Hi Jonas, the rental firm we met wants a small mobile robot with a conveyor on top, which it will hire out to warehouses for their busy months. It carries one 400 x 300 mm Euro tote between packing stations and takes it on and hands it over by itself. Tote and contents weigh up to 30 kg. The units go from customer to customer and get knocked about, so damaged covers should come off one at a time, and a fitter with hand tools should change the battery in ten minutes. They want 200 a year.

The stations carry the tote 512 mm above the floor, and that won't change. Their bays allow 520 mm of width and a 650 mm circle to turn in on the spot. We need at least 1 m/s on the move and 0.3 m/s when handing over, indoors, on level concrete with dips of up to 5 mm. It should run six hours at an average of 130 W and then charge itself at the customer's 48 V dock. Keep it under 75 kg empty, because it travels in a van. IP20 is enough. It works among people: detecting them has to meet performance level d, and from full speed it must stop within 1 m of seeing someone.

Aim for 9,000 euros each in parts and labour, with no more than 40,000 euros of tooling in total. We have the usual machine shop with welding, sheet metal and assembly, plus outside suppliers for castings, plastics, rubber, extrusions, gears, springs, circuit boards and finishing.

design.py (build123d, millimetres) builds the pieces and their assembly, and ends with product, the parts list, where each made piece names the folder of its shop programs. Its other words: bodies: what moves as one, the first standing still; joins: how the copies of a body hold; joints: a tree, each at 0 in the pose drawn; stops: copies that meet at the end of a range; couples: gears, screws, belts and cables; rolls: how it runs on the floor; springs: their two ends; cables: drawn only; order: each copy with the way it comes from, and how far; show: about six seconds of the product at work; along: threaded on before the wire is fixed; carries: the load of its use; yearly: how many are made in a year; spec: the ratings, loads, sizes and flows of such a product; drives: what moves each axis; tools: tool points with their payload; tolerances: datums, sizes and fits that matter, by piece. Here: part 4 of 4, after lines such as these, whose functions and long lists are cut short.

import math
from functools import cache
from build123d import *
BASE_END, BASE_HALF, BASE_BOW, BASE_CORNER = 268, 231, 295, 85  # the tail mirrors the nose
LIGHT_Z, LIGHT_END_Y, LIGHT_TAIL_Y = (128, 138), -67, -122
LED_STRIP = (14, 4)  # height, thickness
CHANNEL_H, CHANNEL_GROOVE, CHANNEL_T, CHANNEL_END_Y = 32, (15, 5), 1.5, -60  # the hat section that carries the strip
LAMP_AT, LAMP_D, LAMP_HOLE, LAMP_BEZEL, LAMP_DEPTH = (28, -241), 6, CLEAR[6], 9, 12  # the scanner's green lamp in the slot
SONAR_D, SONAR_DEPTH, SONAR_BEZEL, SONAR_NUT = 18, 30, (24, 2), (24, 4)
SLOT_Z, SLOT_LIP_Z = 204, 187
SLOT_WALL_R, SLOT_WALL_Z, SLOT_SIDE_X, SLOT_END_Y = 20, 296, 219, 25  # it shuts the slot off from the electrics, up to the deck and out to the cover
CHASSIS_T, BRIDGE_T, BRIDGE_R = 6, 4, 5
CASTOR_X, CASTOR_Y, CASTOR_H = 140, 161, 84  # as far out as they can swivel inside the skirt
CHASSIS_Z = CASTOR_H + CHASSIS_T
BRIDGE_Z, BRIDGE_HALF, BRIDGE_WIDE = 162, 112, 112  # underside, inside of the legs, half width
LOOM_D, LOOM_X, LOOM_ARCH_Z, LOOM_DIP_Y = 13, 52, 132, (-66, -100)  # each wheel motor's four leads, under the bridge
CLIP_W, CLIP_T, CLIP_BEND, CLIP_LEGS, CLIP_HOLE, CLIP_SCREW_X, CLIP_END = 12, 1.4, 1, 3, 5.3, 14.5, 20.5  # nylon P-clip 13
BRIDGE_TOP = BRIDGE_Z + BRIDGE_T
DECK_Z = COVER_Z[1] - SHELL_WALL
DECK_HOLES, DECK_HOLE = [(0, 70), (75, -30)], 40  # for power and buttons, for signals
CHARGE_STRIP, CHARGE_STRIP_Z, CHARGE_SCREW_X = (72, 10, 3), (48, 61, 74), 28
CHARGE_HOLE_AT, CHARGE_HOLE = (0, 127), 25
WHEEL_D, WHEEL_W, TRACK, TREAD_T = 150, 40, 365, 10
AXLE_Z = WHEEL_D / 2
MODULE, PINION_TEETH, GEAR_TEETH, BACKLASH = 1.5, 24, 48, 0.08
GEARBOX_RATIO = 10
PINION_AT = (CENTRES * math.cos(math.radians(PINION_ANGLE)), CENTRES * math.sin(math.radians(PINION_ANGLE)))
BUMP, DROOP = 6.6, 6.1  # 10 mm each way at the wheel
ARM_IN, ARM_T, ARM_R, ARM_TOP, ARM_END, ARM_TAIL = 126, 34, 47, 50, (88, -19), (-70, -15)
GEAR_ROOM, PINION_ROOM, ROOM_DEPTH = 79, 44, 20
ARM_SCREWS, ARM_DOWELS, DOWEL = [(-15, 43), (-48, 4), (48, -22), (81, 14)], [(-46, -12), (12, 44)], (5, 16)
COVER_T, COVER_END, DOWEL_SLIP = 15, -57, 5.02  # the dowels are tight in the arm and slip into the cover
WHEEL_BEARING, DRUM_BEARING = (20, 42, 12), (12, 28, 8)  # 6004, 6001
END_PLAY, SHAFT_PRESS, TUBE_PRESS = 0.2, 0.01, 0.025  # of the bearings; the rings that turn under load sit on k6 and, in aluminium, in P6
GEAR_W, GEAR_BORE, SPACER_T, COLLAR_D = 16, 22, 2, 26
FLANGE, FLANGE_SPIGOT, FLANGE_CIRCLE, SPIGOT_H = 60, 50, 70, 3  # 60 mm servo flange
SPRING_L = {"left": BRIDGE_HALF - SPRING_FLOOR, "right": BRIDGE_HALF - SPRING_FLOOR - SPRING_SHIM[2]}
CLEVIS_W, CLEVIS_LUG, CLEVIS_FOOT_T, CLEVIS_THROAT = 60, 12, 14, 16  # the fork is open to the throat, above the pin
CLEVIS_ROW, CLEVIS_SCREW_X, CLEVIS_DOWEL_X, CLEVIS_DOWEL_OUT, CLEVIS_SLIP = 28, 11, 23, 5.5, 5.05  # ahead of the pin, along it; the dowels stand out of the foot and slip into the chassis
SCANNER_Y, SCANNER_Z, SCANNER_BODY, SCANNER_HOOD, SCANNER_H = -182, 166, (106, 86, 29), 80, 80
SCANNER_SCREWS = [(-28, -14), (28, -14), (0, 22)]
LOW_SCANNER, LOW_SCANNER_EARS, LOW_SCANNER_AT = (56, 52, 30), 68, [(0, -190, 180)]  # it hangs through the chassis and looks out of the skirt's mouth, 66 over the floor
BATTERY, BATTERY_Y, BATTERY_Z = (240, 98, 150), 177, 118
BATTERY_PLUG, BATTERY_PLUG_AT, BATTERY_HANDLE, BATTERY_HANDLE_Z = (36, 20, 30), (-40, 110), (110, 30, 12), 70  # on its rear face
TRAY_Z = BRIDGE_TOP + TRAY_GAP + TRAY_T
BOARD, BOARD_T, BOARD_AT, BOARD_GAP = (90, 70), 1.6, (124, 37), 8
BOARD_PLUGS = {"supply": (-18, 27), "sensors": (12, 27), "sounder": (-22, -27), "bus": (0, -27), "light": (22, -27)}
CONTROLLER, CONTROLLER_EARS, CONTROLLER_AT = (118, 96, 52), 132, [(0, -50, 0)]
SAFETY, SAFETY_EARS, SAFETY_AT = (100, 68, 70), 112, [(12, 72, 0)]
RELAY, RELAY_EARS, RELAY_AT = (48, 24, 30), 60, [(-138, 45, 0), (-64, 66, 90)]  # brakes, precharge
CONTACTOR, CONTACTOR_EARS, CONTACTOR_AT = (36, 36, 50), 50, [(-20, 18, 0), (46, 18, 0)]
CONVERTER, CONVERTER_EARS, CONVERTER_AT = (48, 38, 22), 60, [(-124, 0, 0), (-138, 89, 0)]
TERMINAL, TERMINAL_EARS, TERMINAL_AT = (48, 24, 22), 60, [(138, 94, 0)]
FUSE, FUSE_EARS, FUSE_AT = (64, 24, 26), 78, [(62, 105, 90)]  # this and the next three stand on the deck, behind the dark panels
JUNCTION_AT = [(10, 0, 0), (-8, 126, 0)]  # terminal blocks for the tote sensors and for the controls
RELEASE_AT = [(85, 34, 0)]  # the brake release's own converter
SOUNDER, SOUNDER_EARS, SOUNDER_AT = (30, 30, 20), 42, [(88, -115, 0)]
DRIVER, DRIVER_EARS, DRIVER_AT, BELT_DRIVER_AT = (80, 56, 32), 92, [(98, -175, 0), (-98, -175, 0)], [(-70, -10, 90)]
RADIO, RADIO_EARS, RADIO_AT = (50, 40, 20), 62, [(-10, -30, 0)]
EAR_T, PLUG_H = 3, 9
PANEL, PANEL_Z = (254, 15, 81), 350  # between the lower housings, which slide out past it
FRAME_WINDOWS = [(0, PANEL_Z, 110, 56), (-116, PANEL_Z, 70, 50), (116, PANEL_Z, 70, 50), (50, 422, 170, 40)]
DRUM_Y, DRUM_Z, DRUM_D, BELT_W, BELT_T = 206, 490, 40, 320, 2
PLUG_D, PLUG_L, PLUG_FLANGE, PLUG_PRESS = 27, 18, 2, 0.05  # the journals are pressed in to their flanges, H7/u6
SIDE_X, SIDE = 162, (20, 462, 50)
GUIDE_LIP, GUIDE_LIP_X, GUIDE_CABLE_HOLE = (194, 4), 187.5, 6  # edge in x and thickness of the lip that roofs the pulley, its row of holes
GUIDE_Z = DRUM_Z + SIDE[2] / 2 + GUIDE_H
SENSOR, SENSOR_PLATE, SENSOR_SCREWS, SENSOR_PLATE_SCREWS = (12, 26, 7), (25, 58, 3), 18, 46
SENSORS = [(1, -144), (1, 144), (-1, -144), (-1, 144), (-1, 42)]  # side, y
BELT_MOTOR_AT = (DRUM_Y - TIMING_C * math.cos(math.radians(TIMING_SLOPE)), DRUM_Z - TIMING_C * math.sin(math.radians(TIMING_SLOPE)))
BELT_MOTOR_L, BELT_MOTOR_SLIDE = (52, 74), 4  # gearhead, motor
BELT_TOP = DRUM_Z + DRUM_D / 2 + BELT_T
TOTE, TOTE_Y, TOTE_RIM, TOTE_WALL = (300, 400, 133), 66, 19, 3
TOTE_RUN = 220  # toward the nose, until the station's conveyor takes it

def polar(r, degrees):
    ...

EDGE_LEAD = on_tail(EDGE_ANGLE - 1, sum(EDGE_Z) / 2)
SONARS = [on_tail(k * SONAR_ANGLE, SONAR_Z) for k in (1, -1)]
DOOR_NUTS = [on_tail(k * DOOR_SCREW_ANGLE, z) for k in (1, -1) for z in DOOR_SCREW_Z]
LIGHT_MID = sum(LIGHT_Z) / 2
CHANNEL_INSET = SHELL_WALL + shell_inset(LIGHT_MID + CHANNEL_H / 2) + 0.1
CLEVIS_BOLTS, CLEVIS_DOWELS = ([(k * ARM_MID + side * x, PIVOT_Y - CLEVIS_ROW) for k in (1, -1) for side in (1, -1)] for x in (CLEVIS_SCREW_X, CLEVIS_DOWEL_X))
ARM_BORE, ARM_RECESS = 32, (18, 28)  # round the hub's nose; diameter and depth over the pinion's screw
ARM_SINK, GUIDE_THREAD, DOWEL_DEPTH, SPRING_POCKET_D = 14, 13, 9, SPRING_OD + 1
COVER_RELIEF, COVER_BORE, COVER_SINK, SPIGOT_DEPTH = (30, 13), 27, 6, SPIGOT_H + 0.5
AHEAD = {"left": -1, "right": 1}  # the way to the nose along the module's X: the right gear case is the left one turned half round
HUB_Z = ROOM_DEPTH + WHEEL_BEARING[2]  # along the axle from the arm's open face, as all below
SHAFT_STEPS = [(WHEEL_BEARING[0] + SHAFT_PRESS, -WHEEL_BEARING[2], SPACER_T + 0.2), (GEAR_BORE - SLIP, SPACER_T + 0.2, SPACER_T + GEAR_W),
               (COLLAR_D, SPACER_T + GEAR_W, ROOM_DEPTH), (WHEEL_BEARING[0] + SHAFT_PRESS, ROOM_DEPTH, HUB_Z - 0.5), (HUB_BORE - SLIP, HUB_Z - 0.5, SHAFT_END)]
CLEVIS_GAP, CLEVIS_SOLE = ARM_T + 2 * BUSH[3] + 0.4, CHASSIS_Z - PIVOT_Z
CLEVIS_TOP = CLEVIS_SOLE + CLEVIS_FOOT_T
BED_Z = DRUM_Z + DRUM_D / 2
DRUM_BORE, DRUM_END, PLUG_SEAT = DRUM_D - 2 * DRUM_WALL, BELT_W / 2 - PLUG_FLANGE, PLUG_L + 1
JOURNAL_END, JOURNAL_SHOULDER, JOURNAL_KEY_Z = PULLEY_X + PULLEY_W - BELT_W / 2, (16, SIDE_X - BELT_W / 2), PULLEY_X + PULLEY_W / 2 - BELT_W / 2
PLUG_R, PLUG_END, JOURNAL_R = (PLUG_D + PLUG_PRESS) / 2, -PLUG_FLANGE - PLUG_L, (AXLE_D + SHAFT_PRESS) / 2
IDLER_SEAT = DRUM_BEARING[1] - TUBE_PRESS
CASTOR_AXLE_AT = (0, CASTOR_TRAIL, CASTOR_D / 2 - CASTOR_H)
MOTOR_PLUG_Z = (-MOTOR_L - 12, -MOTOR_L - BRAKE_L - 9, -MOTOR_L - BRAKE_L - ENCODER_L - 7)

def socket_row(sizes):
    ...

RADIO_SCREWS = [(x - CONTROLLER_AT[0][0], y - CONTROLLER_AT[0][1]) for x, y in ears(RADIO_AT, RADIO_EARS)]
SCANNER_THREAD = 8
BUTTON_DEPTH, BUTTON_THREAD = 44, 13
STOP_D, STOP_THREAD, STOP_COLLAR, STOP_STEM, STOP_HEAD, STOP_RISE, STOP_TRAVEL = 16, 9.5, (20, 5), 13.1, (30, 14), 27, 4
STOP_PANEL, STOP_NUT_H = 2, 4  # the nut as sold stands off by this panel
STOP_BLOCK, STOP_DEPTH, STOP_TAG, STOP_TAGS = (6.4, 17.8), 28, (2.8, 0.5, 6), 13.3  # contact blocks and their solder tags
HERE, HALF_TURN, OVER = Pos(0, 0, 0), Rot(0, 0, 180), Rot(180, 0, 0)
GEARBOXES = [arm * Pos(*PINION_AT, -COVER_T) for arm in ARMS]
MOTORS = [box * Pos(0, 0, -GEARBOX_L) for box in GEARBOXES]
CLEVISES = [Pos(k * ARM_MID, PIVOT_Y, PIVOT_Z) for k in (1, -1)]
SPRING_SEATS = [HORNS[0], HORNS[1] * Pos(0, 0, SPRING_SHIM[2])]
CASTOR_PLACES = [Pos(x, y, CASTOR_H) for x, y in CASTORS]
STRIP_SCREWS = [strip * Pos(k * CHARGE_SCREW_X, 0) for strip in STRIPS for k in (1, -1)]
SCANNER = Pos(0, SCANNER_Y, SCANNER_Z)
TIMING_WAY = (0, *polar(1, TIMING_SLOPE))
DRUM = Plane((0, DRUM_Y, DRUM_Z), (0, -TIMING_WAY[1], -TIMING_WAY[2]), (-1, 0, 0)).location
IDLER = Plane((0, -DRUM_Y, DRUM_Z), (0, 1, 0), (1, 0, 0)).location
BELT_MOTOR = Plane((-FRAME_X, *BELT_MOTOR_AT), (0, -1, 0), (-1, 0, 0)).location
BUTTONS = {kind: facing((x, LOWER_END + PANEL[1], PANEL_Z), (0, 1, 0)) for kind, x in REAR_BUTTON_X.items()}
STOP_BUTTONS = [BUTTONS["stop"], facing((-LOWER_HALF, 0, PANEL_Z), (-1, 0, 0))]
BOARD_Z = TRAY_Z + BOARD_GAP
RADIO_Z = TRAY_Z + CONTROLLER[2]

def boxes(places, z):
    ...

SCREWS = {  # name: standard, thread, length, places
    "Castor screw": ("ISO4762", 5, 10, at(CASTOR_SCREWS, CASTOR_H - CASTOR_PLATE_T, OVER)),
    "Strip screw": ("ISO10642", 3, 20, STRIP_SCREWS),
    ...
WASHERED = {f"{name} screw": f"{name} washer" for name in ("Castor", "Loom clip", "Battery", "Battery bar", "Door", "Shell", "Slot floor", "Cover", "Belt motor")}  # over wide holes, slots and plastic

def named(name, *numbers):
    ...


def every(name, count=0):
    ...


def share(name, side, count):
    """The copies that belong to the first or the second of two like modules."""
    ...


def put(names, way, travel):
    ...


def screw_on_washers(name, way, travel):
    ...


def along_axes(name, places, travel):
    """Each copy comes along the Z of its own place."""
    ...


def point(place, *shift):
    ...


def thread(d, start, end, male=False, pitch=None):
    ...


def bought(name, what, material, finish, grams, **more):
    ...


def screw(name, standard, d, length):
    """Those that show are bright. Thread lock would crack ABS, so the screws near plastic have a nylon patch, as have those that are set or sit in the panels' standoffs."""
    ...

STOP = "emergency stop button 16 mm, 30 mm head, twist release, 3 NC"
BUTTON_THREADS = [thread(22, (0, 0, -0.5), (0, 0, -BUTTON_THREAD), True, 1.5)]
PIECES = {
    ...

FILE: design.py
    **bought("Safety laser scanner", "safety laser scanner 24 V 4 W, 275 degrees, PL d, eight switched field sets, lamp output, Ethernet", "aluminium", "black plastic", 670,
             threads=[thread(5, (x, y, 0), (x, y, SCANNER_THREAD)) for x, y in SCANNER_SCREWS]),
    **bought("Low laser scanner", "obstacle laser scanner 24 V 3 W, range 5 m, switched field sets, field and fault outputs", "aluminium", "black plastic", 150),
    **bought("Corner sonar", "ultrasonic sensor M18 x 1, 24 V 0.5 W, lobe 120 x 60 degrees, range 1 m, switching and fault outputs", "PBT", "#dcdddb plastic", 15,
             threads=[thread(SONAR_D, (0, 0, -0.5), (0, 0, -SONAR_DEPTH), True, 1)]),
    **bought("Sonar nut", "sensor nut M18 x 1, 24 across flats", "pa6", "grey plastic", 1.2, threads=[thread(SONAR_D, (0, 0, 0), (0, 0, SONAR_NUT[1]), pitch=1)]),
    **bought("Motor driver", "brushless servo driver 48 V 6 A, 15 A peak, separate 24 V logic supply, CAN, two-channel safe torque off", "aluminium", "dark grey paint", 230),
    **bought("Controller", "navigation computer 24 V 20 W with inertial unit, CAN and four Ethernet ports", "aluminium", "grey paint", 750,
             threads=[thread(4, (x, y, CONTROLLER[2]), (x, y, CONTROLLER[2] - 8)) for x, y in RADIO_SCREWS]),
    **bought("Radio", "Wi-Fi client 12 V 3 W with rod aerial", "ABS", "black plastic", 70),
    **bought("Safety controller", "programmable safety controller 24 V 5 W, PL e, 24 inputs, 12 outputs, Ethernet, with speed monitor and supply for two sin/cos encoders", "PA6", "yellow plastic", 380),
    **bought("Brake relay", "relay module, two force-guided relays in series 24 V 6 A, with feedback contacts and suppressor", "PA6", "yellow plastic", 50),
    **bought("Precharge relay", "precharge relay module 48 V with 47 ohm 10 W resistor, coil 24 V", "PA6", "black plastic", 45),
    **bought("Drive contactor", "DC contactor 48 V 50 A, coil 24 V 2 W with suppressor, mirror contact", "PA6", "black plastic", 130),
    **bought("Charge contactor", "DC contactor 48 V 50 A, coil 24 V 2 W with suppressor, auxiliary contact", "PA6", "black plastic", 130),
    **bought("Fuse holder", "fuse holder, six ways, with 30 A, 25 A, 20 A, 10 A, 5 A and 2 A fuses 58 V and return bar", "PA6", "red plastic", 70),
    **bought("Release converter", "DC-DC converter 48 V to 24 V, 30 W", "aluminium", "aluminium", 90),
    **bought("Sounder", "warning sounder 12 V 0.5 W, 90 dB", "ABS", "black plastic", 20),
    **bought("Safety edge", "self-adhesive pressure-sensitive safety edge 24 x 20, 360 long, 8.2 k end resistor, PL d", "rubber EPDM", "black rubber", 100),
    **bought("Status lamp", "LED indicator M6 x 0.75, green, 24 V 0.3 W", "brass", "green plastic", 3, threads=[thread(LAMP_D, (0, 0, -0.5), (0, 0, -LAMP_DEPTH), True, 0.75)]),
    "Lamp nut": {"bought": "ISO4035 M6x0.75"},
    **bought("Converter 24 V", "DC-DC converter 48 V to 24 V, 100 W", "aluminium", "aluminium", 110),
    **bought("Converter 12 V", "DC-DC converter 48 V to 12 V, 30 W", "aluminium", "aluminium", 90),
    **bought("Terminal block", "plug-in distribution terminal block, 24 ways in two rows, 10 A", "PA6", "green plastic", 45),
    **bought("LED strip", "self-adhesive LED strip in a PVC sleeve 12 V 6 W, 14 x 4", "PVC", "white plastic", 45),
    **bought("Tote sensor", "flat photoelectric sensor 12 V 0.2 W, background suppression, NPN", "PBT", "grey plastic", 6),
    **bought("Emergency stop button", STOP, "pa6", "yellow plastic", 5, threads=[thread(STOP_D, (0, 0, -0.5), (0, 0, -STOP_THREAD), True, 1)]),
    **bought("Emergency stop head", STOP, "pa6", "red plastic", 6),
    **bought("Emergency stop nut", STOP, "pa6", "grey plastic", 1.5, threads=[thread(STOP_D, (0, 0, -STOP_PANEL), (0, 0, -STOP_PANEL - STOP_NUT_H), pitch=1)]),
    **bought("Emergency stop contacts", STOP, "pa6", "grey plastic", 5),
    **bought("Reset button", "push button 22 mm, momentary, 1 NO, 24 V", "pa6", "blue plastic", 30, threads=BUTTON_THREADS),
    **bought("Brake release switch", "flush push button 22 mm, momentary, spring return, 1 NO and 1 NC, 24 V 3 A", "pa6", "yellow plastic", 35, threads=BUTTON_THREADS),
    **bought("Charging socket", "panel socket 22 mm with cap, two finger-safe poles, 58 V 10 A, and an NC contact that the plug opens", "pa6", "black plastic", 25, threads=BUTTON_THREADS),
    **bought("Main switch", "rotary battery switch 22 mm, 58 V 40 A", "pa6", "black plastic", 60, threads=BUTTON_THREADS),
    **bought("Button nut", "fixing ring M22 x 1.5", "pa6", "grey plastic", 2, threads=[thread(22, (0, 0, 0), (0, 0, 6), pitch=1.5)]),
    **bought("Tote", "Euro tote 400 x 300, polypropylene", "PP", "#555861 plastic", 880, prop=True),
    **{name: screw(name, *sizes) for name, (*sizes, _) in SCREWS.items()},
    **{washer: {"bought": f"ISO7089 M{SCREWS[name][1]}", "finish": "blackened steel"} for name, washer in WASHERED.items()},
}

ABOVE, BELOW, FRONT, REAR, LEFT, RIGHT = (0, 0, 1), (0, 0, -1), (0, -1, 0), (0, 1, 0), (1, 0, 0), (-1, 0, 0)
TO_MOTOR = [-v for v in TIMING_WAY]
BODIES = {"chassis": ["Chassis plate-1"]}
JOINS = [
    ["Skirt-1", "Chassis plate-1", "weld"],  # MIG, stitched along both castor decks
    *[["Drum tube-1", journal, "press"] for journal in every("Drum journal", 2)],
    *[["White shell-1", piece, "glue"] for piece in ("Light diffuser-1", "Light channel-1", "Safety edge-1", *every("Shell bracket", 4))],
    ["Light channel-1", "LED strip-1", "glue"],
    *[[nut, f"Riser frame-{n}", "press"] for n in (1, 2) for nut in share("Side nut", n, 3)],
    *[[f"{side} rail cover-1", clip, "weld"] for n, side in enumerate(("Left", "Right"), 1) for clip in share("Rail clip", n, 2)],  # two spots each
    *[["Battery bar-1", pad, "glue"] for pad in every("Battery pad", 2)],
    *[[nut, "Battery strap-1", "press"] for nut in every("Strap nut", 2)],
    *[[nut, "White shell-1", "crimp"] for nut in every("Door nut", 4)],
    *[[f"End plate pin-{n}", f"Rail end plate-{n}", "press"] for n in (1, 2)],
    ["Arch trim-1", "Bridge-1", "glue"],
    *[[f"Drum bearing inner ring-{n}", f"Drum journal-{n}", "press"] for n in (1, 2)],
    *[[f"Drum bearing outer ring-{n}", "Idler tube-1", "press"] for n in (3, 4)],
]
JOINTS, STOPS, COUPLES, SPRINGS, DRIVES, MODULE_STEPS, ROLLING = [], [], [], [], [], [], []
WHEEL_RATIO = GEARBOX_RATIO * GEAR_TEETH / PINION_TEETH

for n, (side, k) in enumerate((("left", 1), ("right", -1)), 1):
    one = lambda *names: [f"{name}-{n}" for name in names]
    arm, wheel, pinion, rotor = (f"{side} {part}" for part in ("suspension", "wheel", "pinion", "rotor"))
    outward, inward = (k, 0, 0), (-k, 0, 0)
    inner_rings, outer_rings = share("Wheel bearing inner ring", n, 2), share("Wheel bearing outer ring", n, 2)
    bushes, circlips, dowels = share("Pivot bush", n, 2), share("Pivot circlip", n, 2), share("Dowel", n, 2)
    case, spring, shims = f"{side.title()} drive arm-1", f"{side.title()} suspension spring-1", ["Spring shim-1"] * (side == "right")
    BODIES[arm] = [case, *shims, *one("Gear cover", "Wheel gearbox", "Wheel motor", "Guide bolt"), *outer_rings, *bushes, *dowels,
                   *share("Gearbox screw", n, 4), *share("Motor screw", n, 4), *share("Arm screw", n, 4)]
    BODIES[wheel] = [*one("Wheel shaft", "Gear", "Gear key", "Wheel key", "Shim ring", "Wheel hub", "Wheel tread", "Wheel washer", "Wheel screw"), *inner_rings]
    BODIES[pinion] = one("Pinion", "Wheel gearbox output", "Pinion washer", "Pinion screw")
    BODIES[rotor] = one("Wheel motor rotor", "Wheel gearbox input")
    JOINS += [[*one("Wheel tread", "Wheel hub"), "overmould"],
              *[[ring, *one("Wheel shaft"), "press"] for ring in inner_rings], *[[piece, case, "press"] for piece in (*bushes, *dowels)],
              *[[dowel, *one("Clevis"), "press"] for dowel in share("Clevis dowel", n, 2)]]
    JOINTS += [
        {"name": arm, "type": "hinge", "on": "chassis", "moves": arm, "at": point(CLEVISES[n - 1]), "axis": list(LEFT), "range": [-DROOP, BUMP]},
        {"name": wheel, "type": "hinge", "on": arm, "moves": wheel, "at": [k * TRACK / 2, 0, AXLE_Z], "axis": list(LEFT)},
        {"name": pinion, "type": "hinge", "on": arm, "moves": pinion, "at": point(GEARBOXES[n - 1]), "axis": list(LEFT)},
        {"name": rotor, "type": "hinge", "on": arm, "moves": rotor, "at": point(MOTORS[n - 1]), "axis": list(LEFT)},
    ]
    STOPS += [{"joint": arm, "at": BUMP, "between": [case, *one("Bump buffer")]}, {"joint": arm, "at": -DROOP, "between": [*one("Guide bolt"), "Bridge-1"]}]
    COUPLES += [{"follows": pinion, "drive": wheel, "ratio": -GEAR_TEETH / PINION_TEETH, "between": one("Pinion", "Gear")},
                {"follows": rotor, "drive": pinion, "ratio": GEARBOX_RATIO, "between": one("Wheel gearbox input", "Wheel gearbox output"), "unit": True}]
    SPRINGS.append({"copy": spring, "from": [arm, point(SPRING_SEATS[n - 1])], "to": ["chassis", point(SPRING_SEATS[n - 1], 0, 0, SPRING_L[side])]})
    DRIVES.append({"joint": wheel, "by": one("Wheel motor", "Wheel motor rotor"), "rated": 11, "peak": 22, "speed": 3000 * 6 / WHEEL_RATIO, "brake": True})
    ROLLING.append([wheel, f"Wheel tread-{n}"])
    MODULE_STEPS += [
        {"group": f"{side} shaft", "steps": [
            {"put": one("Wheel shaft")}, put(one("Gear key"), (0, k, 0), 10), put(one("Gear"), inward, 35), put(one("Shim ring"), inward, 20),
            put([inner_rings[0], outer_rings[0]], inward, 20), put([inner_rings[1], outer_rings[1]], outward, 45), put(one("Wheel key"), (0, k, 0), 10)]},
        {"group": f"{side} arm", "steps": [
            {"put": [case]}, put(bushes[0], outward, 20), put(bushes[1], inward, 20), put(dowels, inward, 15)]},
        {"group": f"{side} clevis", "steps": [{"put": one("Clevis")}, put(share("Clevis dowel", n, 2), BELOW, 20)]},
        {"group": f"{side} wheel", "steps": [{"put": one("Wheel hub")}, {"put": one("Wheel tread"), "in_place": "poured"}]},  # moulded and vulcanised on
        {"group": f"{side} drive", "steps": [
            {"put": one("Gear cover")}, put(one("Wheel gearbox", "Wheel gearbox output", "Wheel gearbox input"), inward, 45), put(share("Gearbox screw", n, 4), outward, 30),
            put(one("Wheel motor", "Wheel motor rotor"), inward, 35), put(share("Motor screw", n, 4), inward, 125),
            put(one("Pinion"), outward, 35), put(one("Pinion washer"), outward, 10), put(one("Pinion screw"), outward, 20),
            put(f"@{side} shaft", outward, 45), put(f"@{side} arm", outward, 65), put(share("Arm screw", n, 4), outward, 50),  # closed on 30 g of gear grease, with flange sealant
            put(f"@{side} wheel", outward, 30), put(one("Wheel washer"), outward, 25), put(one("Wheel screw"), outward, 40),
            put(f"@{side} clevis", FRONT, 40), put(one("Pivot pin"), outward, 75), put(circlips[0], outward, 10), put(circlips[1], inward, 10)]},
        put(f"@{side} drive", ABOVE, 130), put(share("Clevis screw", n, 2), ABOVE, 45), *[put(piece, FRONT, 20) for piece in (*shims, spring)],
    ]

for n, place in enumerate(CASTOR_PLACES, 1):
    swivel, roller = f"castor {n} swivel", f"castor {n} wheel"
    BODIES[swivel], BODIES[roller] = [f"Castor fork-{n}"], [f"Castor wheel-{n}"]
    JOINTS += [{"name": swivel, "type": "hinge", "on": "chassis", "moves": swivel, "at": point(place), "axis": list(ABOVE)},
               {"name": roller, "type": "hinge", "on": swivel, "moves": roller, "at": point(place, *CASTOR_AXLE_AT), "axis": list(LEFT)}]
    ROLLING.append([roller, f"Castor wheel-{n}"])

BODIES["belt motor"] = ["Belt motor shaft-1", "Pulley-1", "Pulley set screw-1"]
BODIES["belt drum"] = ["Drum tube-1", *every("Drum journal", 2), *named("Drum bearing inner ring", 1, 2), "Drum pulley-1", "Drum key-1", "Pulley set screw-2"]
BODIES["idler"] = ["Idler tube-1", *named("Drum bearing outer ring", 3, 4)]
JOINTS += [{"name": name, "type": "hinge", "on": "chassis", "moves": name, "at": point(place), "axis": list(LEFT)}
           for name, place in (("belt motor", BELT_MOTOR), ("belt drum", DRUM), ("idler", IDLER))]
COUPLES += [{"follows": "belt motor", "drive": "belt drum", "between": ["Pulley-1", "Drum pulley-1"], "belt": "Timing belt-1"},
            {"follows": "idler", "drive": "belt drum", "between": ["Idler tube-1", "Drum tube-1"], "belt": "Conveyor belt-1"}]
BODIES["tote"] = ["Tote-1"]
JOINTS.append({"name": "tote", "type": "slide", "on": "chassis", "moves": "tote", "at": [0, TOTE_Y, BELT_TOP], "axis": list(FRONT), "range": [0, TOTE_RUN], "loose": True})
for n, place in enumerate(STOP_BUTTONS, 1):
    BODIES[f"stop {n}"] = [f"Emergency stop head-{n}"]
    JOINTS.append({"name": f"stop {n}", "type": "slide", "on": "chassis", "moves": f"stop {n}", "at": point(place), "axis": list(-place.z_axis.direction), "range": [0, STOP_TRAVEL]})
DRIVES.append({"joint": "belt drum", "by": ["Belt motor-1", "Belt motor shaft-1"], "rated": 3.3, "peak": 5, "speed": 900, "brake": False})


def drum_bearing(n):
    return [f"Drum bearing inner ring-{n}", f"Drum bearing outer ring-{n}"]


def stop_button(n, outside, inside):
    return [put([f"Emergency stop button-{n}", f"Emergency stop head-{n}"], outside, 20), put(f"Emergency stop nut-{n}", inside, 20), put(f"Emergency stop contacts-{n}", inside, 20)]


# Service: a wheel or castor comes off from below. Fuses and the top's plugs lie behind the dark panels. A rail cover slides off after its four M4 screws,
# with the belt's tension left as set; the toothed belt lies behind the right one.
# A lower housing slides off after its four M4 screws, an upper side once its four are loosened; the panels stay on.
# The pack: main switch off, tail door off, plug pulled, bar off; it slides out rearward by its handle.
# The base's electronics, with the pack's plug pulled: panels and lower housings off, belt motor and sensors unplugged on the deck, four frame screws out with a key;
# riser and conveyor lift off as one, and both belts stay set. The deck's leads unplug at its units and drop through the grommets, and four screws free it.
ORDER = [
    {"put": ["Chassis plate-1"]}, put("Skirt-1", ABOVE, 70),
    *[put([f"Castor {part}-{n}" for part in ("plate", "fork", "wheel")], BELOW, 70) for n in range(1, 5)], *screw_on_washers("Castor screw", BELOW, 90),
    {"group": "charger", "steps": [
        {"put": ["Charging block-1"]}, put(every("Charging strip", 3), REAR, 10), put(every("Strip screw"), REAR, 25),
        put(every("Strip sleeve", 6), FRONT, 25), put(every("Strip washer", 6), FRONT, 10), put(every("Strip nut", 6), FRONT, 10)]},
    put("@charger", BELOW, 70), put(every("Charging block screw"), ABOVE, 20), put("Chassis grommet-1", ABOVE, 15),
    *MODULE_STEPS,
    {"group": "bridge", "steps": [{"put": ["Bridge-1"]}, put(every("Load post", 4), ABOVE, 10), put(every("Post screw"), BELOW, 25), put(every("Bump buffer", 2), BELOW, 15),
                                  put("Arch trim-1", BELOW, 70), put(every("Loom clip", 3), BELOW, 20), *screw_on_washers("Loom clip screw", BELOW, 20)]},  # the clips close round the motors' leads
    {"put": ["@bridge"], "path": [[0, -10, 0], [0, 0, 90]]},  # the arms hang low; it is set down ahead of its place and pushed back against the left spring
    put(every("Bridge screw"), ABOVE, 20), put(every("Guide bolt", 2), FRONT, 85),  # a jack under each wheel lifts it to take its bolt
    {"group": "scanner", "steps": [{"put": ["Scanner bracket-1"]}, put("Safety laser scanner-1", ABOVE, 10), put(every("Scanner screw"), BELOW, 20)]},
    put(named("Motor driver", 1, 2), ABOVE, 60), put(every("Driver screw"), ABOVE, 20), put("Low laser scanner-1", ABOVE, 60), put(every("Low scanner screw"), ABOVE, 20),
    put("@scanner", ABOVE, 90), put(every("Scanner bracket screw"), ABOVE, 20),
    put(every("Tray standoff", 4) + every("Slot floor standoff", 4), ABOVE, 20),
    {"group": "electronics", "steps": [
        {"put": ["Electronics tray-1"]},
        put(["Controller-1", "Safety controller-1", "Brake relay-1", "Precharge relay-1", "Drive contactor-1", "Charge contactor-1",
             "Converter 24 V-1", "Converter 12 V-1", "Terminal block-1", *every("Board standoff", 4)], ABOVE, 20),
        put(every("Unit screw"), ABOVE, 80), put("IO board-1", ABOVE, 30), put(every("Board screw"), ABOVE, 20), put("Radio-1", ABOVE, 15), put(every("Radio screw"), ABOVE, 30)]},
    put("@electronics", ABOVE, 135), put(every("Tray screw"), ABOVE, 80),
    {"group": "strap", "steps": [{"put": ["Battery strap-1"]}, put(every("Strap nut", 2), FRONT, 10)]},
    put("Battery tray-1", ABOVE, 30), put("@strap", ABOVE, 50), *screw_on_washers("Battery screw", ABOVE, 20),
    {"group": "light", "steps": [{"put": ["Light channel-1"]}, put("LED strip-1", FRONT, 210)]},
    {"group": "shell", "steps": [
        {"put": ["White shell-1"]}, put("Light diffuser-1", LEFT, 2 * BASE_HALF + 10), put("@light", BELOW, 120), put(every("Shell bracket", 4), BELOW, 90), put("Safety edge-1", REAR, 25),
        *along_axes("Door nut", DOOR_NUTS, 15)]},
    put("@shell", ABOVE, 270), *screw_on_washers("Shell screw", ABOVE, 30),
    *along_axes("Corner sonar", SONARS, 35), *along_axes("Sonar nut", [sonar * OVER for sonar in SONARS], 30),
    {"group": "slot", "steps": [{"put": ["Slot floor-1"]}, put("Status lamp-1", ABOVE, 15), put("Lamp nut-1", BELOW, 20)]},
    put("@slot", ABOVE, 120), *screw_on_washers("Slot floor screw", ABOVE, 20),
    put("Deck-1", ABOVE, 20), put(every("Deck screw"), ABOVE, 30), put(every("Deck grommet", 2), ABOVE, 15),
    put("Dark cover-1", ABOVE, 90), *screw_on_washers("Cover screw", ABOVE, 15),
    put(["Motor driver-3", *named("Terminal block", 2, 3), "Fuse holder-1", "Release converter-1", "Sounder-1"], ABOVE, 20), put(every("Riser unit screw"), ABOVE, 45),
    *[{"group": f"frame {n}", "steps": [{"put": [f"Riser frame-{n}"]}, put(share("Side nut", n, 3), BELOW, 10)]} for n in (1, 2)],
    put("@frame 1", ABOVE, 50), put("@frame 2", ABOVE, 50), put(every("Frame screw"), ABOVE, 25),
    put(["Belt motor-1", "Belt motor shaft-1"], LEFT, 45), *screw_on_washers("Belt motor screw", RIGHT, 30), put("Pulley-1", RIGHT, 25), put("Pulley set screw-1", TIMING_WAY, 25),
    {"group": "drum", "steps": [{"put": ["Drum tube-1"]}, put("Drum journal-1", LEFT, 25), put("Drum journal-2", RIGHT, 25), put(drum_bearing(1), LEFT, 35), put(drum_bearing(2), RIGHT, 35)]},
    {"group": "idler", "steps": [{"put": ["Idler tube-1"]}, put(drum_bearing(4), RIGHT, 15), put("Idler axle-1", LEFT, 350), put(drum_bearing(3), LEFT, 35)]},
    *[{"group": f"end plate {n}", "steps": [{"put": [f"Rail end plate-{n}"]}, put(f"End plate pin-{n}", FRONT, 12)]} for n in (1, 2)],  # pressed in before coating
    {"group": "conveyor", "steps": [
        {"put": ["Side member-1"]}, put(every("Cross bar", 2), RIGHT, 10), put(share("Cross bar screw", 1, 4), LEFT, 35),
        put("Slider bed-1", ABOVE, 15), put(every("Bed screw"), ABOVE, 20), put("@drum", RIGHT, 40), put("@idler", RIGHT, 30),
        put("Conveyor belt-1", RIGHT, 360), put("Side member-2", RIGHT, 40), put(share("Cross bar screw", 2, 4), RIGHT, 35),
        put("Drum key-1", TO_MOTOR, 10), put("Drum pulley-1", RIGHT, 25), put("Pulley set screw-2", TO_MOTOR, 25),
        put("@end plate 1", FRONT, 12), put("@end plate 2", FRONT, 12), put(every("Jack screw"), FRONT, 45)]},
    put("@conveyor", ABOVE, 20), put(every("Guide", 2), ABOVE, 10), put(every("Guide grommet", 5), ABOVE, 30), put(every("Side bolt"), ABOVE, 90),
    {"put": ["Timing belt-1"], "in_place": "wound"},  # endless: laid into the flanged pulley, slid onto the other, and tensioned in the motor's slots
    put(every("Sensor plate", 5), ABOVE, 10), put(every("Sensor plate screw"), ABOVE, 25), put(every("Tote sensor", 5), ABOVE, 10), put(every("Sensor screw"), ABOVE, 15),
    put(share("Panel standoff", 1, 4), FRONT, 20), put(share("Panel standoff", 2, 4), REAR, 20),  # set in the frames with thread lock, so that they stay when a panel comes off
    {"group": "right housing", "steps": [{"put": ["Right lower housing-1"]}, *stop_button(2, RIGHT, LEFT)]},
    put("Left lower housing-1", LEFT, 90), put("@right housing", RIGHT, 90), put(share("Housing screw", 1, 4), FRONT, 20), put(share("Housing screw", 2, 4), REAR, 20),
    {"group": "controls", "steps": [
        {"put": ["Rear panel-1"]}, *stop_button(1, REAR, FRONT),
        put(["Reset button-1", "Brake release switch-1", "Main switch-1", "Charging socket-1"], REAR, 50), put(every("Button nut", 4), FRONT, 50)]},
    put("Front panel-1", FRONT, 20), put("@controls", REAR, 50), put(share("Panel screw", 1, 4), FRONT, 15), put(share("Panel screw", 2, 4), REAR, 15),
    put("Left upper side-1", LEFT, 45), put("Right upper side-1", RIGHT, 45), put("Upper end panel-1", FRONT, 10), put("Upper end panel-2", REAR, 10),
    put(share("End panel screw", 1, 4), FRONT, 15), put(share("End panel screw", 2, 4), REAR, 15),
    {"group": "left rail", "steps": [{"put": ["Left rail cover-1"]}, put(share("Rail clip", 1, 2), RIGHT, 10)]},
    {"group": "right rail", "steps": [{"put": ["Right rail cover-1"]}, put(share("Rail clip", 2, 2), LEFT, 10)]},
    put("@left rail", LEFT, 45), put("@right rail", RIGHT, 45), put(every("Rail clip screw"), ABOVE, 35),
    put(every("Rail end screw"), REAR, 15),
    {"group": "bar", "steps": [{"put": ["Battery bar-1"]}, put(every("Battery pad", 2), FRONT, 30)]},
    put("Battery-1", REAR, 170), put("@bar", REAR, 90), *screw_on_washers("Battery bar screw", REAR, 60),
    put("Battery door-1", REAR, 30), *along_axes("Door washer", DOOR_NUTS, 10), *along_axes("Door screw", DOOR_NUTS, 20),
    put("Tote-1", ABOVE, 50),
]

def cable(d, *corners, finish="black rubber", starts_on="chassis"):
    """Straight runs between the corners, bent round each with a little over three diameters' radius. The first bend moves with the plug."""
    corners = [Vector(c) for c in corners]
    ways = [(b - a).normalized() for a, b in zip(corners, corners[1:])]
    through = [(corners[0], ways[0])]
    for corner, before, after in zip(corners[1:], ways, ways[1:]):
        back = 3.1 * d * math.tan(math.radians(before.get_angle(after) / 2))
        through += [(corner - before * back, before), (corner + after * back, after)]
    through.append((corners[-1], ways[-1]))
    return {"d": d, "finish": finish,
            "through": [["chassis" if n > 2 else starts_on, [round(v, 2) for v in p], [round(v, 4) for v in way]] for n, (p, way) in enumerate(through)]}


def sockets(places, z, sizes):
    """For each box, its socket so far along and across the row."""
    return [lambda along, across=0, box=box: point(box, along, socket_row(sizes) + across, sizes[2] + PLUG_H) for box in boxes(places, z)]


def rise(socket, z):
    return socket, (*socket[:2], z)


def drop(socket, z):
    return rise(socket, z)[::-1]


def hop(d, start, z, end, **more):
    return cable(d, *rise(start, z), *drop(end, z), **more)


def through_deck(hole, shift, low, high):
    x, y = DECK_HOLES[hole][0] + shift[0], DECK_HOLES[hole][1] + shift[1]
    return (x, y, low), (x, y, high)


def into(button, run, end=(0, 0, -BUTTON_DEPTH)):
    """The last run, to the back of a button."""
    return point(button, *end[:2], end[2] - run), point(button, *end)


def stop_tag(k):
    return k * STOP_BLOCK[0], k * STOP_TAGS / 2, -STOP_DEPTH - STOP_TAG[2]


(controller,), (radio,), (safety,) = sockets(CONTROLLER_AT, TRAY_Z, CONTROLLER), sockets(RADIO_AT, RADIO_Z, RADIO), sockets(SAFETY_AT, TRAY_Z, SAFETY)
(safety_rear,), (low_scanner,) = sockets([(x, y, 180) for x, y, _ in SAFETY_AT], TRAY_Z, SAFETY), sockets(LOW_SCANNER_AT, CHASSIS_Z, LOW_SCANNER)
(brake_relay, precharge), (drive_contactor, charge_contactor) = sockets(RELAY_AT, TRAY_Z, RELAY), sockets(CONTACTOR_AT, TRAY_Z, CONTACTOR)
(rail_24, rail_12), (terminal,), (junction, controls) = sockets(CONVERTER_AT, TRAY_Z, CONVERTER), sockets(TERMINAL_AT, TRAY_Z, TERMINAL), sockets(JUNCTION_AT, DECK_Z, TERMINAL)
(fuse,), (release,), (sounder,) = sockets(FUSE_AT, DECK_Z, FUSE), sockets(RELEASE_AT, DECK_Z, CONVERTER), sockets(SOUNDER_AT, DECK_Z, SOUNDER)
(left_driver, right_driver), (belt_driver,) = sockets(DRIVER_AT, CHASSIS_Z, DRIVER), sockets(BELT_DRIVER_AT, DECK_Z, DRIVER)
PLUG = {name: (BOARD_AT[0] + x, BOARD_AT[1] + y, BOARD_Z + BOARD_T) for name, (x, y) in BOARD_PLUGS.items()}
RED, ORANGE, GREY, BLUE, YELLOW = "red rubber", "orange rubber", "grey rubber", "blue rubber", "yellow rubber"
LANE_Z, LOOM_Z, GAP_X, BEHIND_BRIDGE = BRIDGE_TOP + 12, BRIDGE_Z - CLIP_T - LOOM_D / 2, SIDE_X + SIDE[0] + 2.7, BRIDGE_HALF + 10
LED_X, LED_LEAD_Y = BASE_HALF - CHANNEL_INSET - CHANNEL_GROOVE[1] + LED_STRIP[1] / 2, SLOT_END_Y + 10
MOTOR_LEADS = {  # diameter, place along the motor, reach of its loop, angle at which it lies in the loom, finish
    "brake": (4, MOTOR_PLUG_Z[0] + 5, 13, 124, "black rubber"),
    "phases": (7, MOTOR_PLUG_Z[0] - 3, 24, 222, ORANGE),
    "encoder": (5, MOTOR_PLUG_Z[1], 31, 341, GREY),
    "safety encoder": (5, MOTOR_PLUG_Z[2], 36, 60, YELLOW),
}


def battery_lead(along, z):
    """Up from the pack's plug, and forward over the strap."""
    x, y = BATTERY_PLUG_AT[0] + along, BATTERY_Y + (BATTERY[1] + BATTERY_PLUG[1]) / 2
    return rise((x, y, BATTERY_Z + BATTERY_PLUG_AT[1] + BATTERY_PLUG[2] / 2), z)


def motor_lead(side, lead, leaves, *onward):
    """Rearward out of the plug and across the bay in a free loop, which keeps 10 mm of slack or more at both of the arm's stops;
    then forward through the clips and the lined arch, to the y at which it leaves the loom."""
    (d, along, reach, angle, finish), k = MOTOR_LEADS[lead], -AHEAD[side]
    (x, y, z), (across, up) = point(MOTORS[side == "right"], 10 * k, FLANGE / 2 + 7, along), polar((LOOM_D - d) / 2, angle)
    lane, high, low, (head, foot) = k * (LOOM_X + across), LOOM_Z + up, LOOM_ARCH_Z + up, (dip - 0.3 * up for dip in LOOM_DIP_Y)
    return cable(d, (x, y, z), (x, y + reach, z), (lane, y + reach, high), (lane, head, high), (lane, foot, low), (lane, leaves, low), *onward,
                 finish=finish, starts_on=f"{side} suspension")


def from_tail(place, depth, run):
    """The first run of a lead, inward from a unit in the tail."""
    return point(place, 0, 0, -depth), point(place, 0, 0, -depth - run)


def sensor_cable(n, lane, z, socket):
    """Out of the sensor, down through the guide's lip and along the side member, in through the frame's window."""
    (k, y), top, window = SENSORS[n], GUIDE_Z + SENSOR_PLATE[2], FRAME_WINDOWS[-1][1]
    return cable(3, (k * GUIDE_LIP_X, y, top), (k * GUIDE_LIP_X, y, z + 12),
                 (k * GAP_X, lane, z), (k * GAP_X, lane, window), *drop(socket, window), finish=GREY)


def charge_lead(n, socket, top):
    x, y, z = point(STRIP_SCREWS[2 * n + 1], 0, 0, -SCREWS["Strip screw"][2])
    lane, middle, hole = 4 * (n - 1), CHARGE_STRIP_Z[1], CHARGE_HOLE_AT[1] - 6.5
    return cable(3.5, (x, y, z), (x, y - 15, z), (lane, y - 60, z), (lane, y - 90, middle), (lane, hole, middle), (lane, hole, 126),
                 (lane, BEHIND_BRIDGE, 146), (socket[0], BEHIND_BRIDGE, top), *drop(socket, top), finish=RED)


# Supply rails
#   48 V battery, 40 A fuse in the pack: its plug - fuse holder (30 A) - main switch - fuse holder, 2 x 4 mm2; the pack reports over CAN
#   48 V drives, 25 A fuse: drive contactor - right driver - left driver, and drive contactor - belt driver, 2 x 2.5 mm2; the precharge relay closes first
#   48 V charging, 20 A fuse, behind the main switch: plus and minus strips - charge contactor - fuse holder, 2.5 mm2. The pilot strip is only an input of the
#     safety controller. That alone feeds the coil: while the pilot is there, the stop circuit is closed, and the controller asks for charge and finds no warning
#     from the pack. The wheels are held while the auxiliary contact is closed; to leave, the controller withdraws its request, and the strips go dead
#   48 V ahead of the main switch: only the charging socket (10 A fuse), which also revives a flat pack. A plug in it opens its NC contact
#     (terminal block 3 - safety controller): the wheels' torque stays off and the brakes on until the plug is out and reset is pressed
#   24 V, 4 A: its converter (5 A fuse) - terminal block 1 - controller, the logic of all three drivers, and safety controller, which feeds scanners, sonars,
#     safety encoders, coils and brakes. Encoders and CAN stay alive when the drive contactor opens
#   24 V, 0.6 A: the brake release's converter (2 A fuse), behind the main switch
#   12 V, 2.5 A: its converter - radio and IO board; the board feeds the light strip, the sounder and the tote sensors
# Wheel motors, 5.5 A and 11 A peak: one driver each; phases in the orange cable, the driver's encoder in the grey one, the brake on its own lead from the brake relay,
#   and the safety encoder in the yellow one, straight to the safety controller
# Belt motor, 1.7 A and 3 A peak: the driver on the deck; phases and Hall encoder in one cable
# The safety controller takes speed and standstill from the safety encoders, and checks the contactor's mirror contact and the brake relay's feedback before each start.
#   It switches both scanners' fields by speed: 1.2 m at 1.18 m/s, 0.4 m at 0.5 m/s. The low scanner sees what lies under the slot: a foot, a leg, a pallet
#   For docking, in reverse and in a turn on the spot no corner moves faster than 0.1 m/s: the fields shrink to the gap beside the station, the sounder warns,
#   the safety edge guards the tail, and in reverse and in such a turn the sonars stop the robot 0.2 m from anything at a rear corner (the dock lies between
#   their lobes); the drivers then give 4 N m a wheel at most, 107 N in all, and a stall is a stop
#   Scanners and sonars: a watched ramp of 1.5 m/s2, so that the tote stays on; at rest, or as soon as the speed leaves the ramp, both channels of the wheel drivers'
#   safe torque off and the brake relay open. The belt runs on, and the robot resumes 2 s after its field is clear
#   Stop buttons (in series, at terminal block 3) and safety edge: the same, and the belt driver's safe torque off and both contactors open too, until reset
# Brake release, only while it is held: its converter - the third NC contact of each stop button - its NO contact - both brakes, past the relay.
#   Its NC contact keeps the torque off. Letting go, either stop button or the main switch applies the brakes. With a flat pack the socket feeds it
# Tote sensors: terminal block 2 - five inputs of the IO board. Drivers, battery and IO board: CAN
# Safety scanner, safety controller and radio: Ethernet, each to a port of its own on the controller; the fourth is for service
# At switch and contactors the minus core runs on through a terminal; these, the plugs, the strips' lugs and the cable ties are left out
CABLES = [
    cable(8, *battery_lead(8, 279), (-14, 112, 279), *through_deck(0, (-6, 8), 272, 378), *drop(fuse(-10), 378), finish=RED),
    cable(8, *rise(fuse(19), 378), *into(BUTTONS["main"], 47), finish=RED),
    cable(6, *rise(fuse(10), 390), *into(BUTTONS["charge"], 39), finish=RED),
    cable(8, *rise(fuse(-19), 368), *through_deck(0, (-7, -4), 270, 368)[::-1], *drop(drive_contactor(-8, 2), 270), finish=RED),
    cable(6, *rise(fuse(-2, -3), 360), (112, 70, 360), *through_deck(1, (8, 6), 266, 360)[::-1], *drop(charge_contactor(-3, -3), 266), finish=RED),
    charge_lead(0, safety_rear(0, 3), 270),
    *[charge_lead(n, charge_contactor(4 * n + 4.5), 254) for n in (1, 2)],
    hop(4, precharge(-10), 252, drive_contactor(-12, -4), finish=RED),
    cable(7, *rise(drive_contactor(-3, -4), 262), (-106, -40, 262), (-106, -40, LANE_Z), *drop(right_driver(-8), LANE_Z), finish=RED),
    hop(7, right_driver(17), 153.5, left_driver(-17), finish=RED),
    cable(7, *rise(drive_contactor(5, -3), 261), *through_deck(1, (-8, -6), 261, 374), *drop(belt_driver(-12), 374), finish=RED),
    cable(5, *rise(fuse(-2, 3), 388), *through_deck(0, (-1, -13), 288, 388)[::-1], *drop(rail_24(-12), 288), finish=RED),
    cable(4, *rise(fuse(4, -4), 353), (104, 109, 353), *drop(release(12), 353), finish=RED),
    hop(5, rail_24(0), 228, rail_12(-12), finish=RED),
    cable(5, *rise(rail_24(12), 244), (-75, 33, 244), (80, 33, 244), *drop(terminal(5), 244)),
    hop(4, terminal(-5), 254, controller(20)),
    hop(4, terminal(-13), 274, safety(33, 3)),
    cable(4, *rise(rail_12(12), 232), (-105, 114, 232), (PLUG["supply"][0], 114, 232), *drop(PLUG["supply"], 232)),
    cable(4, *rise(rail_12(2), 294), (-108, 28, 294), *drop(radio(-12), 294)),
    *[lead for side, k, driver in (("left", 1, left_driver), ("right", -1, right_driver)) for lead in (
        motor_lead(side, "phases", -120, (k * 87, -161, 157), *drop(driver(0), 157)),
        motor_lead(side, "encoder", -114, (k * 87, -158, 147), *drop(driver(-k * 9), 147)))],
    motor_lead("left", "safety encoder", -125, (67, -119, 189), (69, -32, 189), (69, 82, 274), *drop(safety_rear(-30, 3), 274)),
    motor_lead("right", "safety encoder", -125, (-67, -119, 189), (-67, -14, 189), (-36, 78, 274), *drop(safety_rear(32, 3), 274)),
    motor_lead("left", "brake", -126, (41, -118, 170), (-91, -112, 171), (-73, -75, 189), (-116, 11, 231), *drop(brake_relay(7, 3), 231)),
    motor_lead("right", "brake", -123, (-51, -120, 170), (-69, -85, 204), (-76, -60, 210), (-129, -1, 232), *drop(brake_relay(-12, 3), 232)),
    cable(7, point(BELT_MOTOR, 10, -FLANGE / 2 - 5, 16 - sum(BELT_MOTOR_L)), *drop(belt_driver(23), BELT_MOTOR_AT[1] - FLANGE / 2 - 5), finish=ORANGE),
    cable(4, *rise(controller(-38), 254), (-70, -50, 254), (-118, -50, 254), (-118, -50, LANE_Z), *drop(right_driver(-20), LANE_Z), finish=BLUE),
    hop(4, right_driver(25), 145, left_driver(-25), finish=BLUE),
    cable(4, *battery_lead(-10, 283), (-70, -59, 283), *drop(controller(-29), 283), finish=BLUE),
    cable(4, *rise(controller(30), 276), *through_deck(1, (0, -12), 276, 365), *drop(belt_driver(-24), 365), finish=BLUE),
    hop(4, controller(38), 260, PLUG["bus"], finish=BLUE),
    hop(4, controller(-6), 276, radio(4), finish=BLUE),
    hop(4, safety(3, -3), 282, controller(8), finish=BLUE),
    cable(5, point(SCANNER, 8, SCANNER_BODY[1] / 2 + 10, 17), (8, -111, SCANNER_Z + 17), (8, -111, 258), *drop(controller(-20), 258), finish=BLUE),
    cable(5, point(SCANNER, 17, SCANNER_BODY[1] / 2 + 10, 17), (17, -111, SCANNER_Z + 17), (50, -108, 225), (52, -104, 289), *drop(safety(9, -3), 289), finish=YELLOW),
    cable(3, *rise((*LAMP_AT, SLOT_Z - LAMP_DEPTH), LANE_Z), (84, -232, LANE_Z), (84, -133, LANE_Z), point(SCANNER, 22, SCANNER_BODY[1] / 2 + 6, LANE_Z - SCANNER_Z)),
    *[cable(5, *rise(safety(along, -3), z), (k * 130, -40, z), (k * 130, -40, LANE_Z), *drop(driver, LANE_Z), finish=YELLOW)
      for k, along, z, driver in ((-1, -15, 277, right_driver(-27)), (1, 27, 290, left_driver(20)))],
    cable(4, *rise(safety(19, -3), 275), *through_deck(1, (-11, 4), 275, 362), *drop(belt_driver(2), 362), finish=YELLOW),
    hop(4, safety(-21, -3), 271, drive_contactor(11, 0), finish=YELLOW),
    hop(4, safety(-34, 3), 271, precharge(10), finish=YELLOW),
    cable(4, *rise(safety(-34, -3), 271), (-90, 39, 271), *drop(brake_relay(14, -3), 271), finish=YELLOW),
    hop(4, safety(34, -3), 271, charge_contactor(-10, 1), finish=YELLOW),
    cable(4, *from_tail(EDGE_LEAD, 0, 18), (140, 125, 280), *drop(safety_rear(-24, -3), 280), finish=YELLOW),
    cable(4, *from_tail(SONARS[0], SONAR_DEPTH, 15), (130, 115, 272), *drop(safety_rear(-32, -3), 272), finish=YELLOW),
    cable(4, *from_tail(SONARS[1], SONAR_DEPTH, 15), (-130, 115, 272), *drop(safety_rear(33, -3), 272), finish=YELLOW),
    cable(4, *rise(low_scanner(-10), 142), (112, -171, 142), (112, -128, 182), (112, -38, 182), (125, 0, 293), *drop(safety(16, 3), 293), finish=YELLOW),
    cable(4, *rise(terminal(14, -3), 230), (180, 60, 230), (180, -30, LANE_Z), *drop(left_driver(27), LANE_Z)),
    hop(4, left_driver(-25, 4), 145, right_driver(25, 4)),
    cable(4, *rise(terminal(14, 3), 285), *through_deck(1, (0, 3), 285, 382), *drop(belt_driver(10), 382)),
    cable(4, *rise(controls(-15, 3), 362), (-70, 138, 362), *into(BUTTONS["charge"], 14, (6, 0, -BUTTON_DEPTH)), finish=YELLOW),
    cable(6, *rise(safety(-3, 3), 270), *through_deck(0, (8, -4), 288, 356), *drop(controls(2, -3), 356), finish=YELLOW),
    cable(4, *rise(controls(15), 358), *into(BUTTONS["stop"], 26, stop_tag(-1)), finish=YELLOW),
    cable(4, *into(STOP_BUTTONS[1], 57, stop_tag(1))[::-1], (-112, 50, 348), (-30, 90, 348), *drop(controls(-15, -3), 348), finish=YELLOW),  # made 100 mm longer than drawn, in a loose loop, so that the housing can be drawn out and its button unlatched
    cable(4, *rise(controls(10, 4), PANEL_Z), *into(BUTTONS["reset"], 16), finish=YELLOW),
    cable(4, *rise(controls(4, 4), PANEL_Z), into(BUTTONS["brake"], 0)[1]),
    cable(4, *rise(release(-12), 348), (30, 90, 348), *drop(controls(9, -3), 348)),
    cable(4, *rise(controls(-8, -3), 352), *through_deck(0, (-13, 2), 277, 352)[::-1], (-90, 76, 277), *drop(brake_relay(14, 3), 277)),
    cable(3, *rise(PLUG["sounder"], 270), *through_deck(1, (10, -5), 270, 346), *drop(sounder(0), 346)),
    cable(3, *rise(PLUG["light"], 215), (205, LED_LEAD_Y, 215), (LED_X, LED_LEAD_Y, LIGHT_MID), (LED_X, LIGHT_END_Y, LIGHT_MID)),
    cable(5, *rise(PLUG["sensors"], 276), *through_deck(1, (-1, 11), 276, 352), *drop(junction(14), 352), finish=GREY),
    sensor_cable(0, -8, 490, junction(8, -3)), sensor_cable(1, 8, 490, junction(8, 3)),
    sensor_cable(2, -12, 490, junction(-8, -3)), sensor_cable(3, 26, 482, junction(1, 3)), sensor_cable(4, 12, 493, junction(-14, 2)),
]


def dowel_holes(z):
    return [{"at": [x, y, z], "size": "H7", "position": 0.02} for x, y in ARM_DOWELS]


def bearing_seat(z):
    return {"at": [0, 0, z], "d": WHEEL_BEARING[1], "size": "H7", "position": 0.03, "ra": 0.8}


def tight_seat(d, z):
    """A band of grade 6, about its middle."""
    return {"at": [0, 0, z], "d": d, "size": "js6", "ra": 0.8}


def held(within, *place):
    """A face that sets end play."""
    return {"at": list(place), "place": within}


def drawing(datum, *features):
    return {"general": "ISO 2768-mK", "datums": [list(datum)], "features": list(features)}


def convey(run, seconds):
    """The belt carries the tote toward the nose."""
    return {"move": {"belt drum": round(math.degrees(run / (BELT_TOP - DRUM_Z))), "tote": run}, "seconds": seconds}


product = {
    "name": "Mobile robot with belt conveyor top",
    "yearly": 200,
    "pieces": PIECES,
    "bodies": BODIES,
    "joins": JOINS,
    "joints": JOINTS,
    "stops": STOPS,
    "couples": COUPLES,
    "springs": SPRINGS,
    "drives": DRIVES,
    "tools": [{"on": "Slider bed-1", "at": [0, 0, BED_Z], "payload_kg": 30}],
    "rolls": {"along": list(FRONT), "wheels": ROLLING},
    "cables": CABLES,
    "order": ORDER,
    "tolerances": {
        **{f"{side} drive arm": drawing((0, ARM_TOP - 4, 0), *dowel_holes(DOWEL_DEPTH / 2), bearing_seat(HUB_Z - WHEEL_BEARING[2] / 2), held(0.03, 0, ARM_BORE / 2 + 2, HUB_Z))
           for side in ("Left", "Right")},
        "Gear cover": drawing((0, ARM_TOP - 4, 0), *dowel_holes(-DOWEL_DEPTH / 2), bearing_seat(-WHEEL_BEARING[2] / 2), held(0.03, 0, COVER_RELIEF[0] / 2 + 3, -WHEEL_BEARING[2] - END_PLAY),
                              {"at": [*PINION_AT, SPIGOT_DEPTH / 2 - COVER_T], "d": FLANGE_SPIGOT, "size": "H7", "position": 0.05}),
        "Wheel shaft": drawing((0, COLLAR_D / 2 - 1, ROOM_DEPTH), *[tight_seat(d, (start + end) / 2) for d, start, end in (SHAFT_STEPS[0], SHAFT_STEPS[3])],
                               held(0.03, 0, COLLAR_D / 2 - 1, SPACER_T + GEAR_W)),
        "Gear": drawing((0, GEAR_BORE, 0), held(0.03, 0, GEAR_BORE, GEAR_W)),
        "Drum journal": drawing((0, DRUM_D / 2 - 2, -PLUG_FLANGE), tight_seat(2 * JOURNAL_R, JOURNAL_SHOULDER[1] + DRUM_BEARING[2] / 2), tight_seat(2 * PLUG_R, PLUG_END / 2),
                                held(0.03, 0, JOURNAL_SHOULDER[0] / 2 - 1, JOURNAL_SHOULDER[1])),
        "Drum tube": drawing((0, DRUM_D / 2 - 2, -DRUM_END), *[{"at": [0, 0, k * (DRUM_END - PLUG_L / 2)], "d": PLUG_D, "size": "H7"} for k in (1, -1)], held(0.1, 0, DRUM_D / 2 - 2, DRUM_END)),
        "Idler tube": drawing((0, DRUM_D / 2 - 2, -BELT_W / 2), *[tight_seat(IDLER_SEAT, k * (BELT_W - DRUM_BEARING[2]) / 2) for k in (1, -1)]),
        "Clevis": drawing((0, -CLEVIS_ROW, CLEVIS_SOLE), *[{"at": [k * CLEVIS_DOWEL_X, -CLEVIS_ROW, CLEVIS_TOP - CLEVIS_FOOT_T / 2], "size": "H7", "position": 0.03} for k in (1, -1)]),
        "Chassis plate": drawing((0, -CASTOR_Y, CHASSIS_Z), *[{"at": [x, y, CHASSIS_Z - CHASSIS_T / 2], "size": "H7", "position": 0.04} for x, y in CLEVIS_DOWELS]),
        "Cross bar": drawing((-SIDE_X, 0, 0), held(0.1, SIDE_X, 0, 0)),
    },
    "carries": [{"on": ["Slider bed-1"], "newtons": 300}],
    "show": [convey(TOTE_Y, 1.2), {"light": True, "seconds": 0.3}, {"move": {"roll": 600}, "seconds": 2.5}, convey(TOTE_RUN, 2)],
    "spec": {"grams": 65000, "volts": 48, "watts": 130, "run_hours": 6, "ip": 20},
}
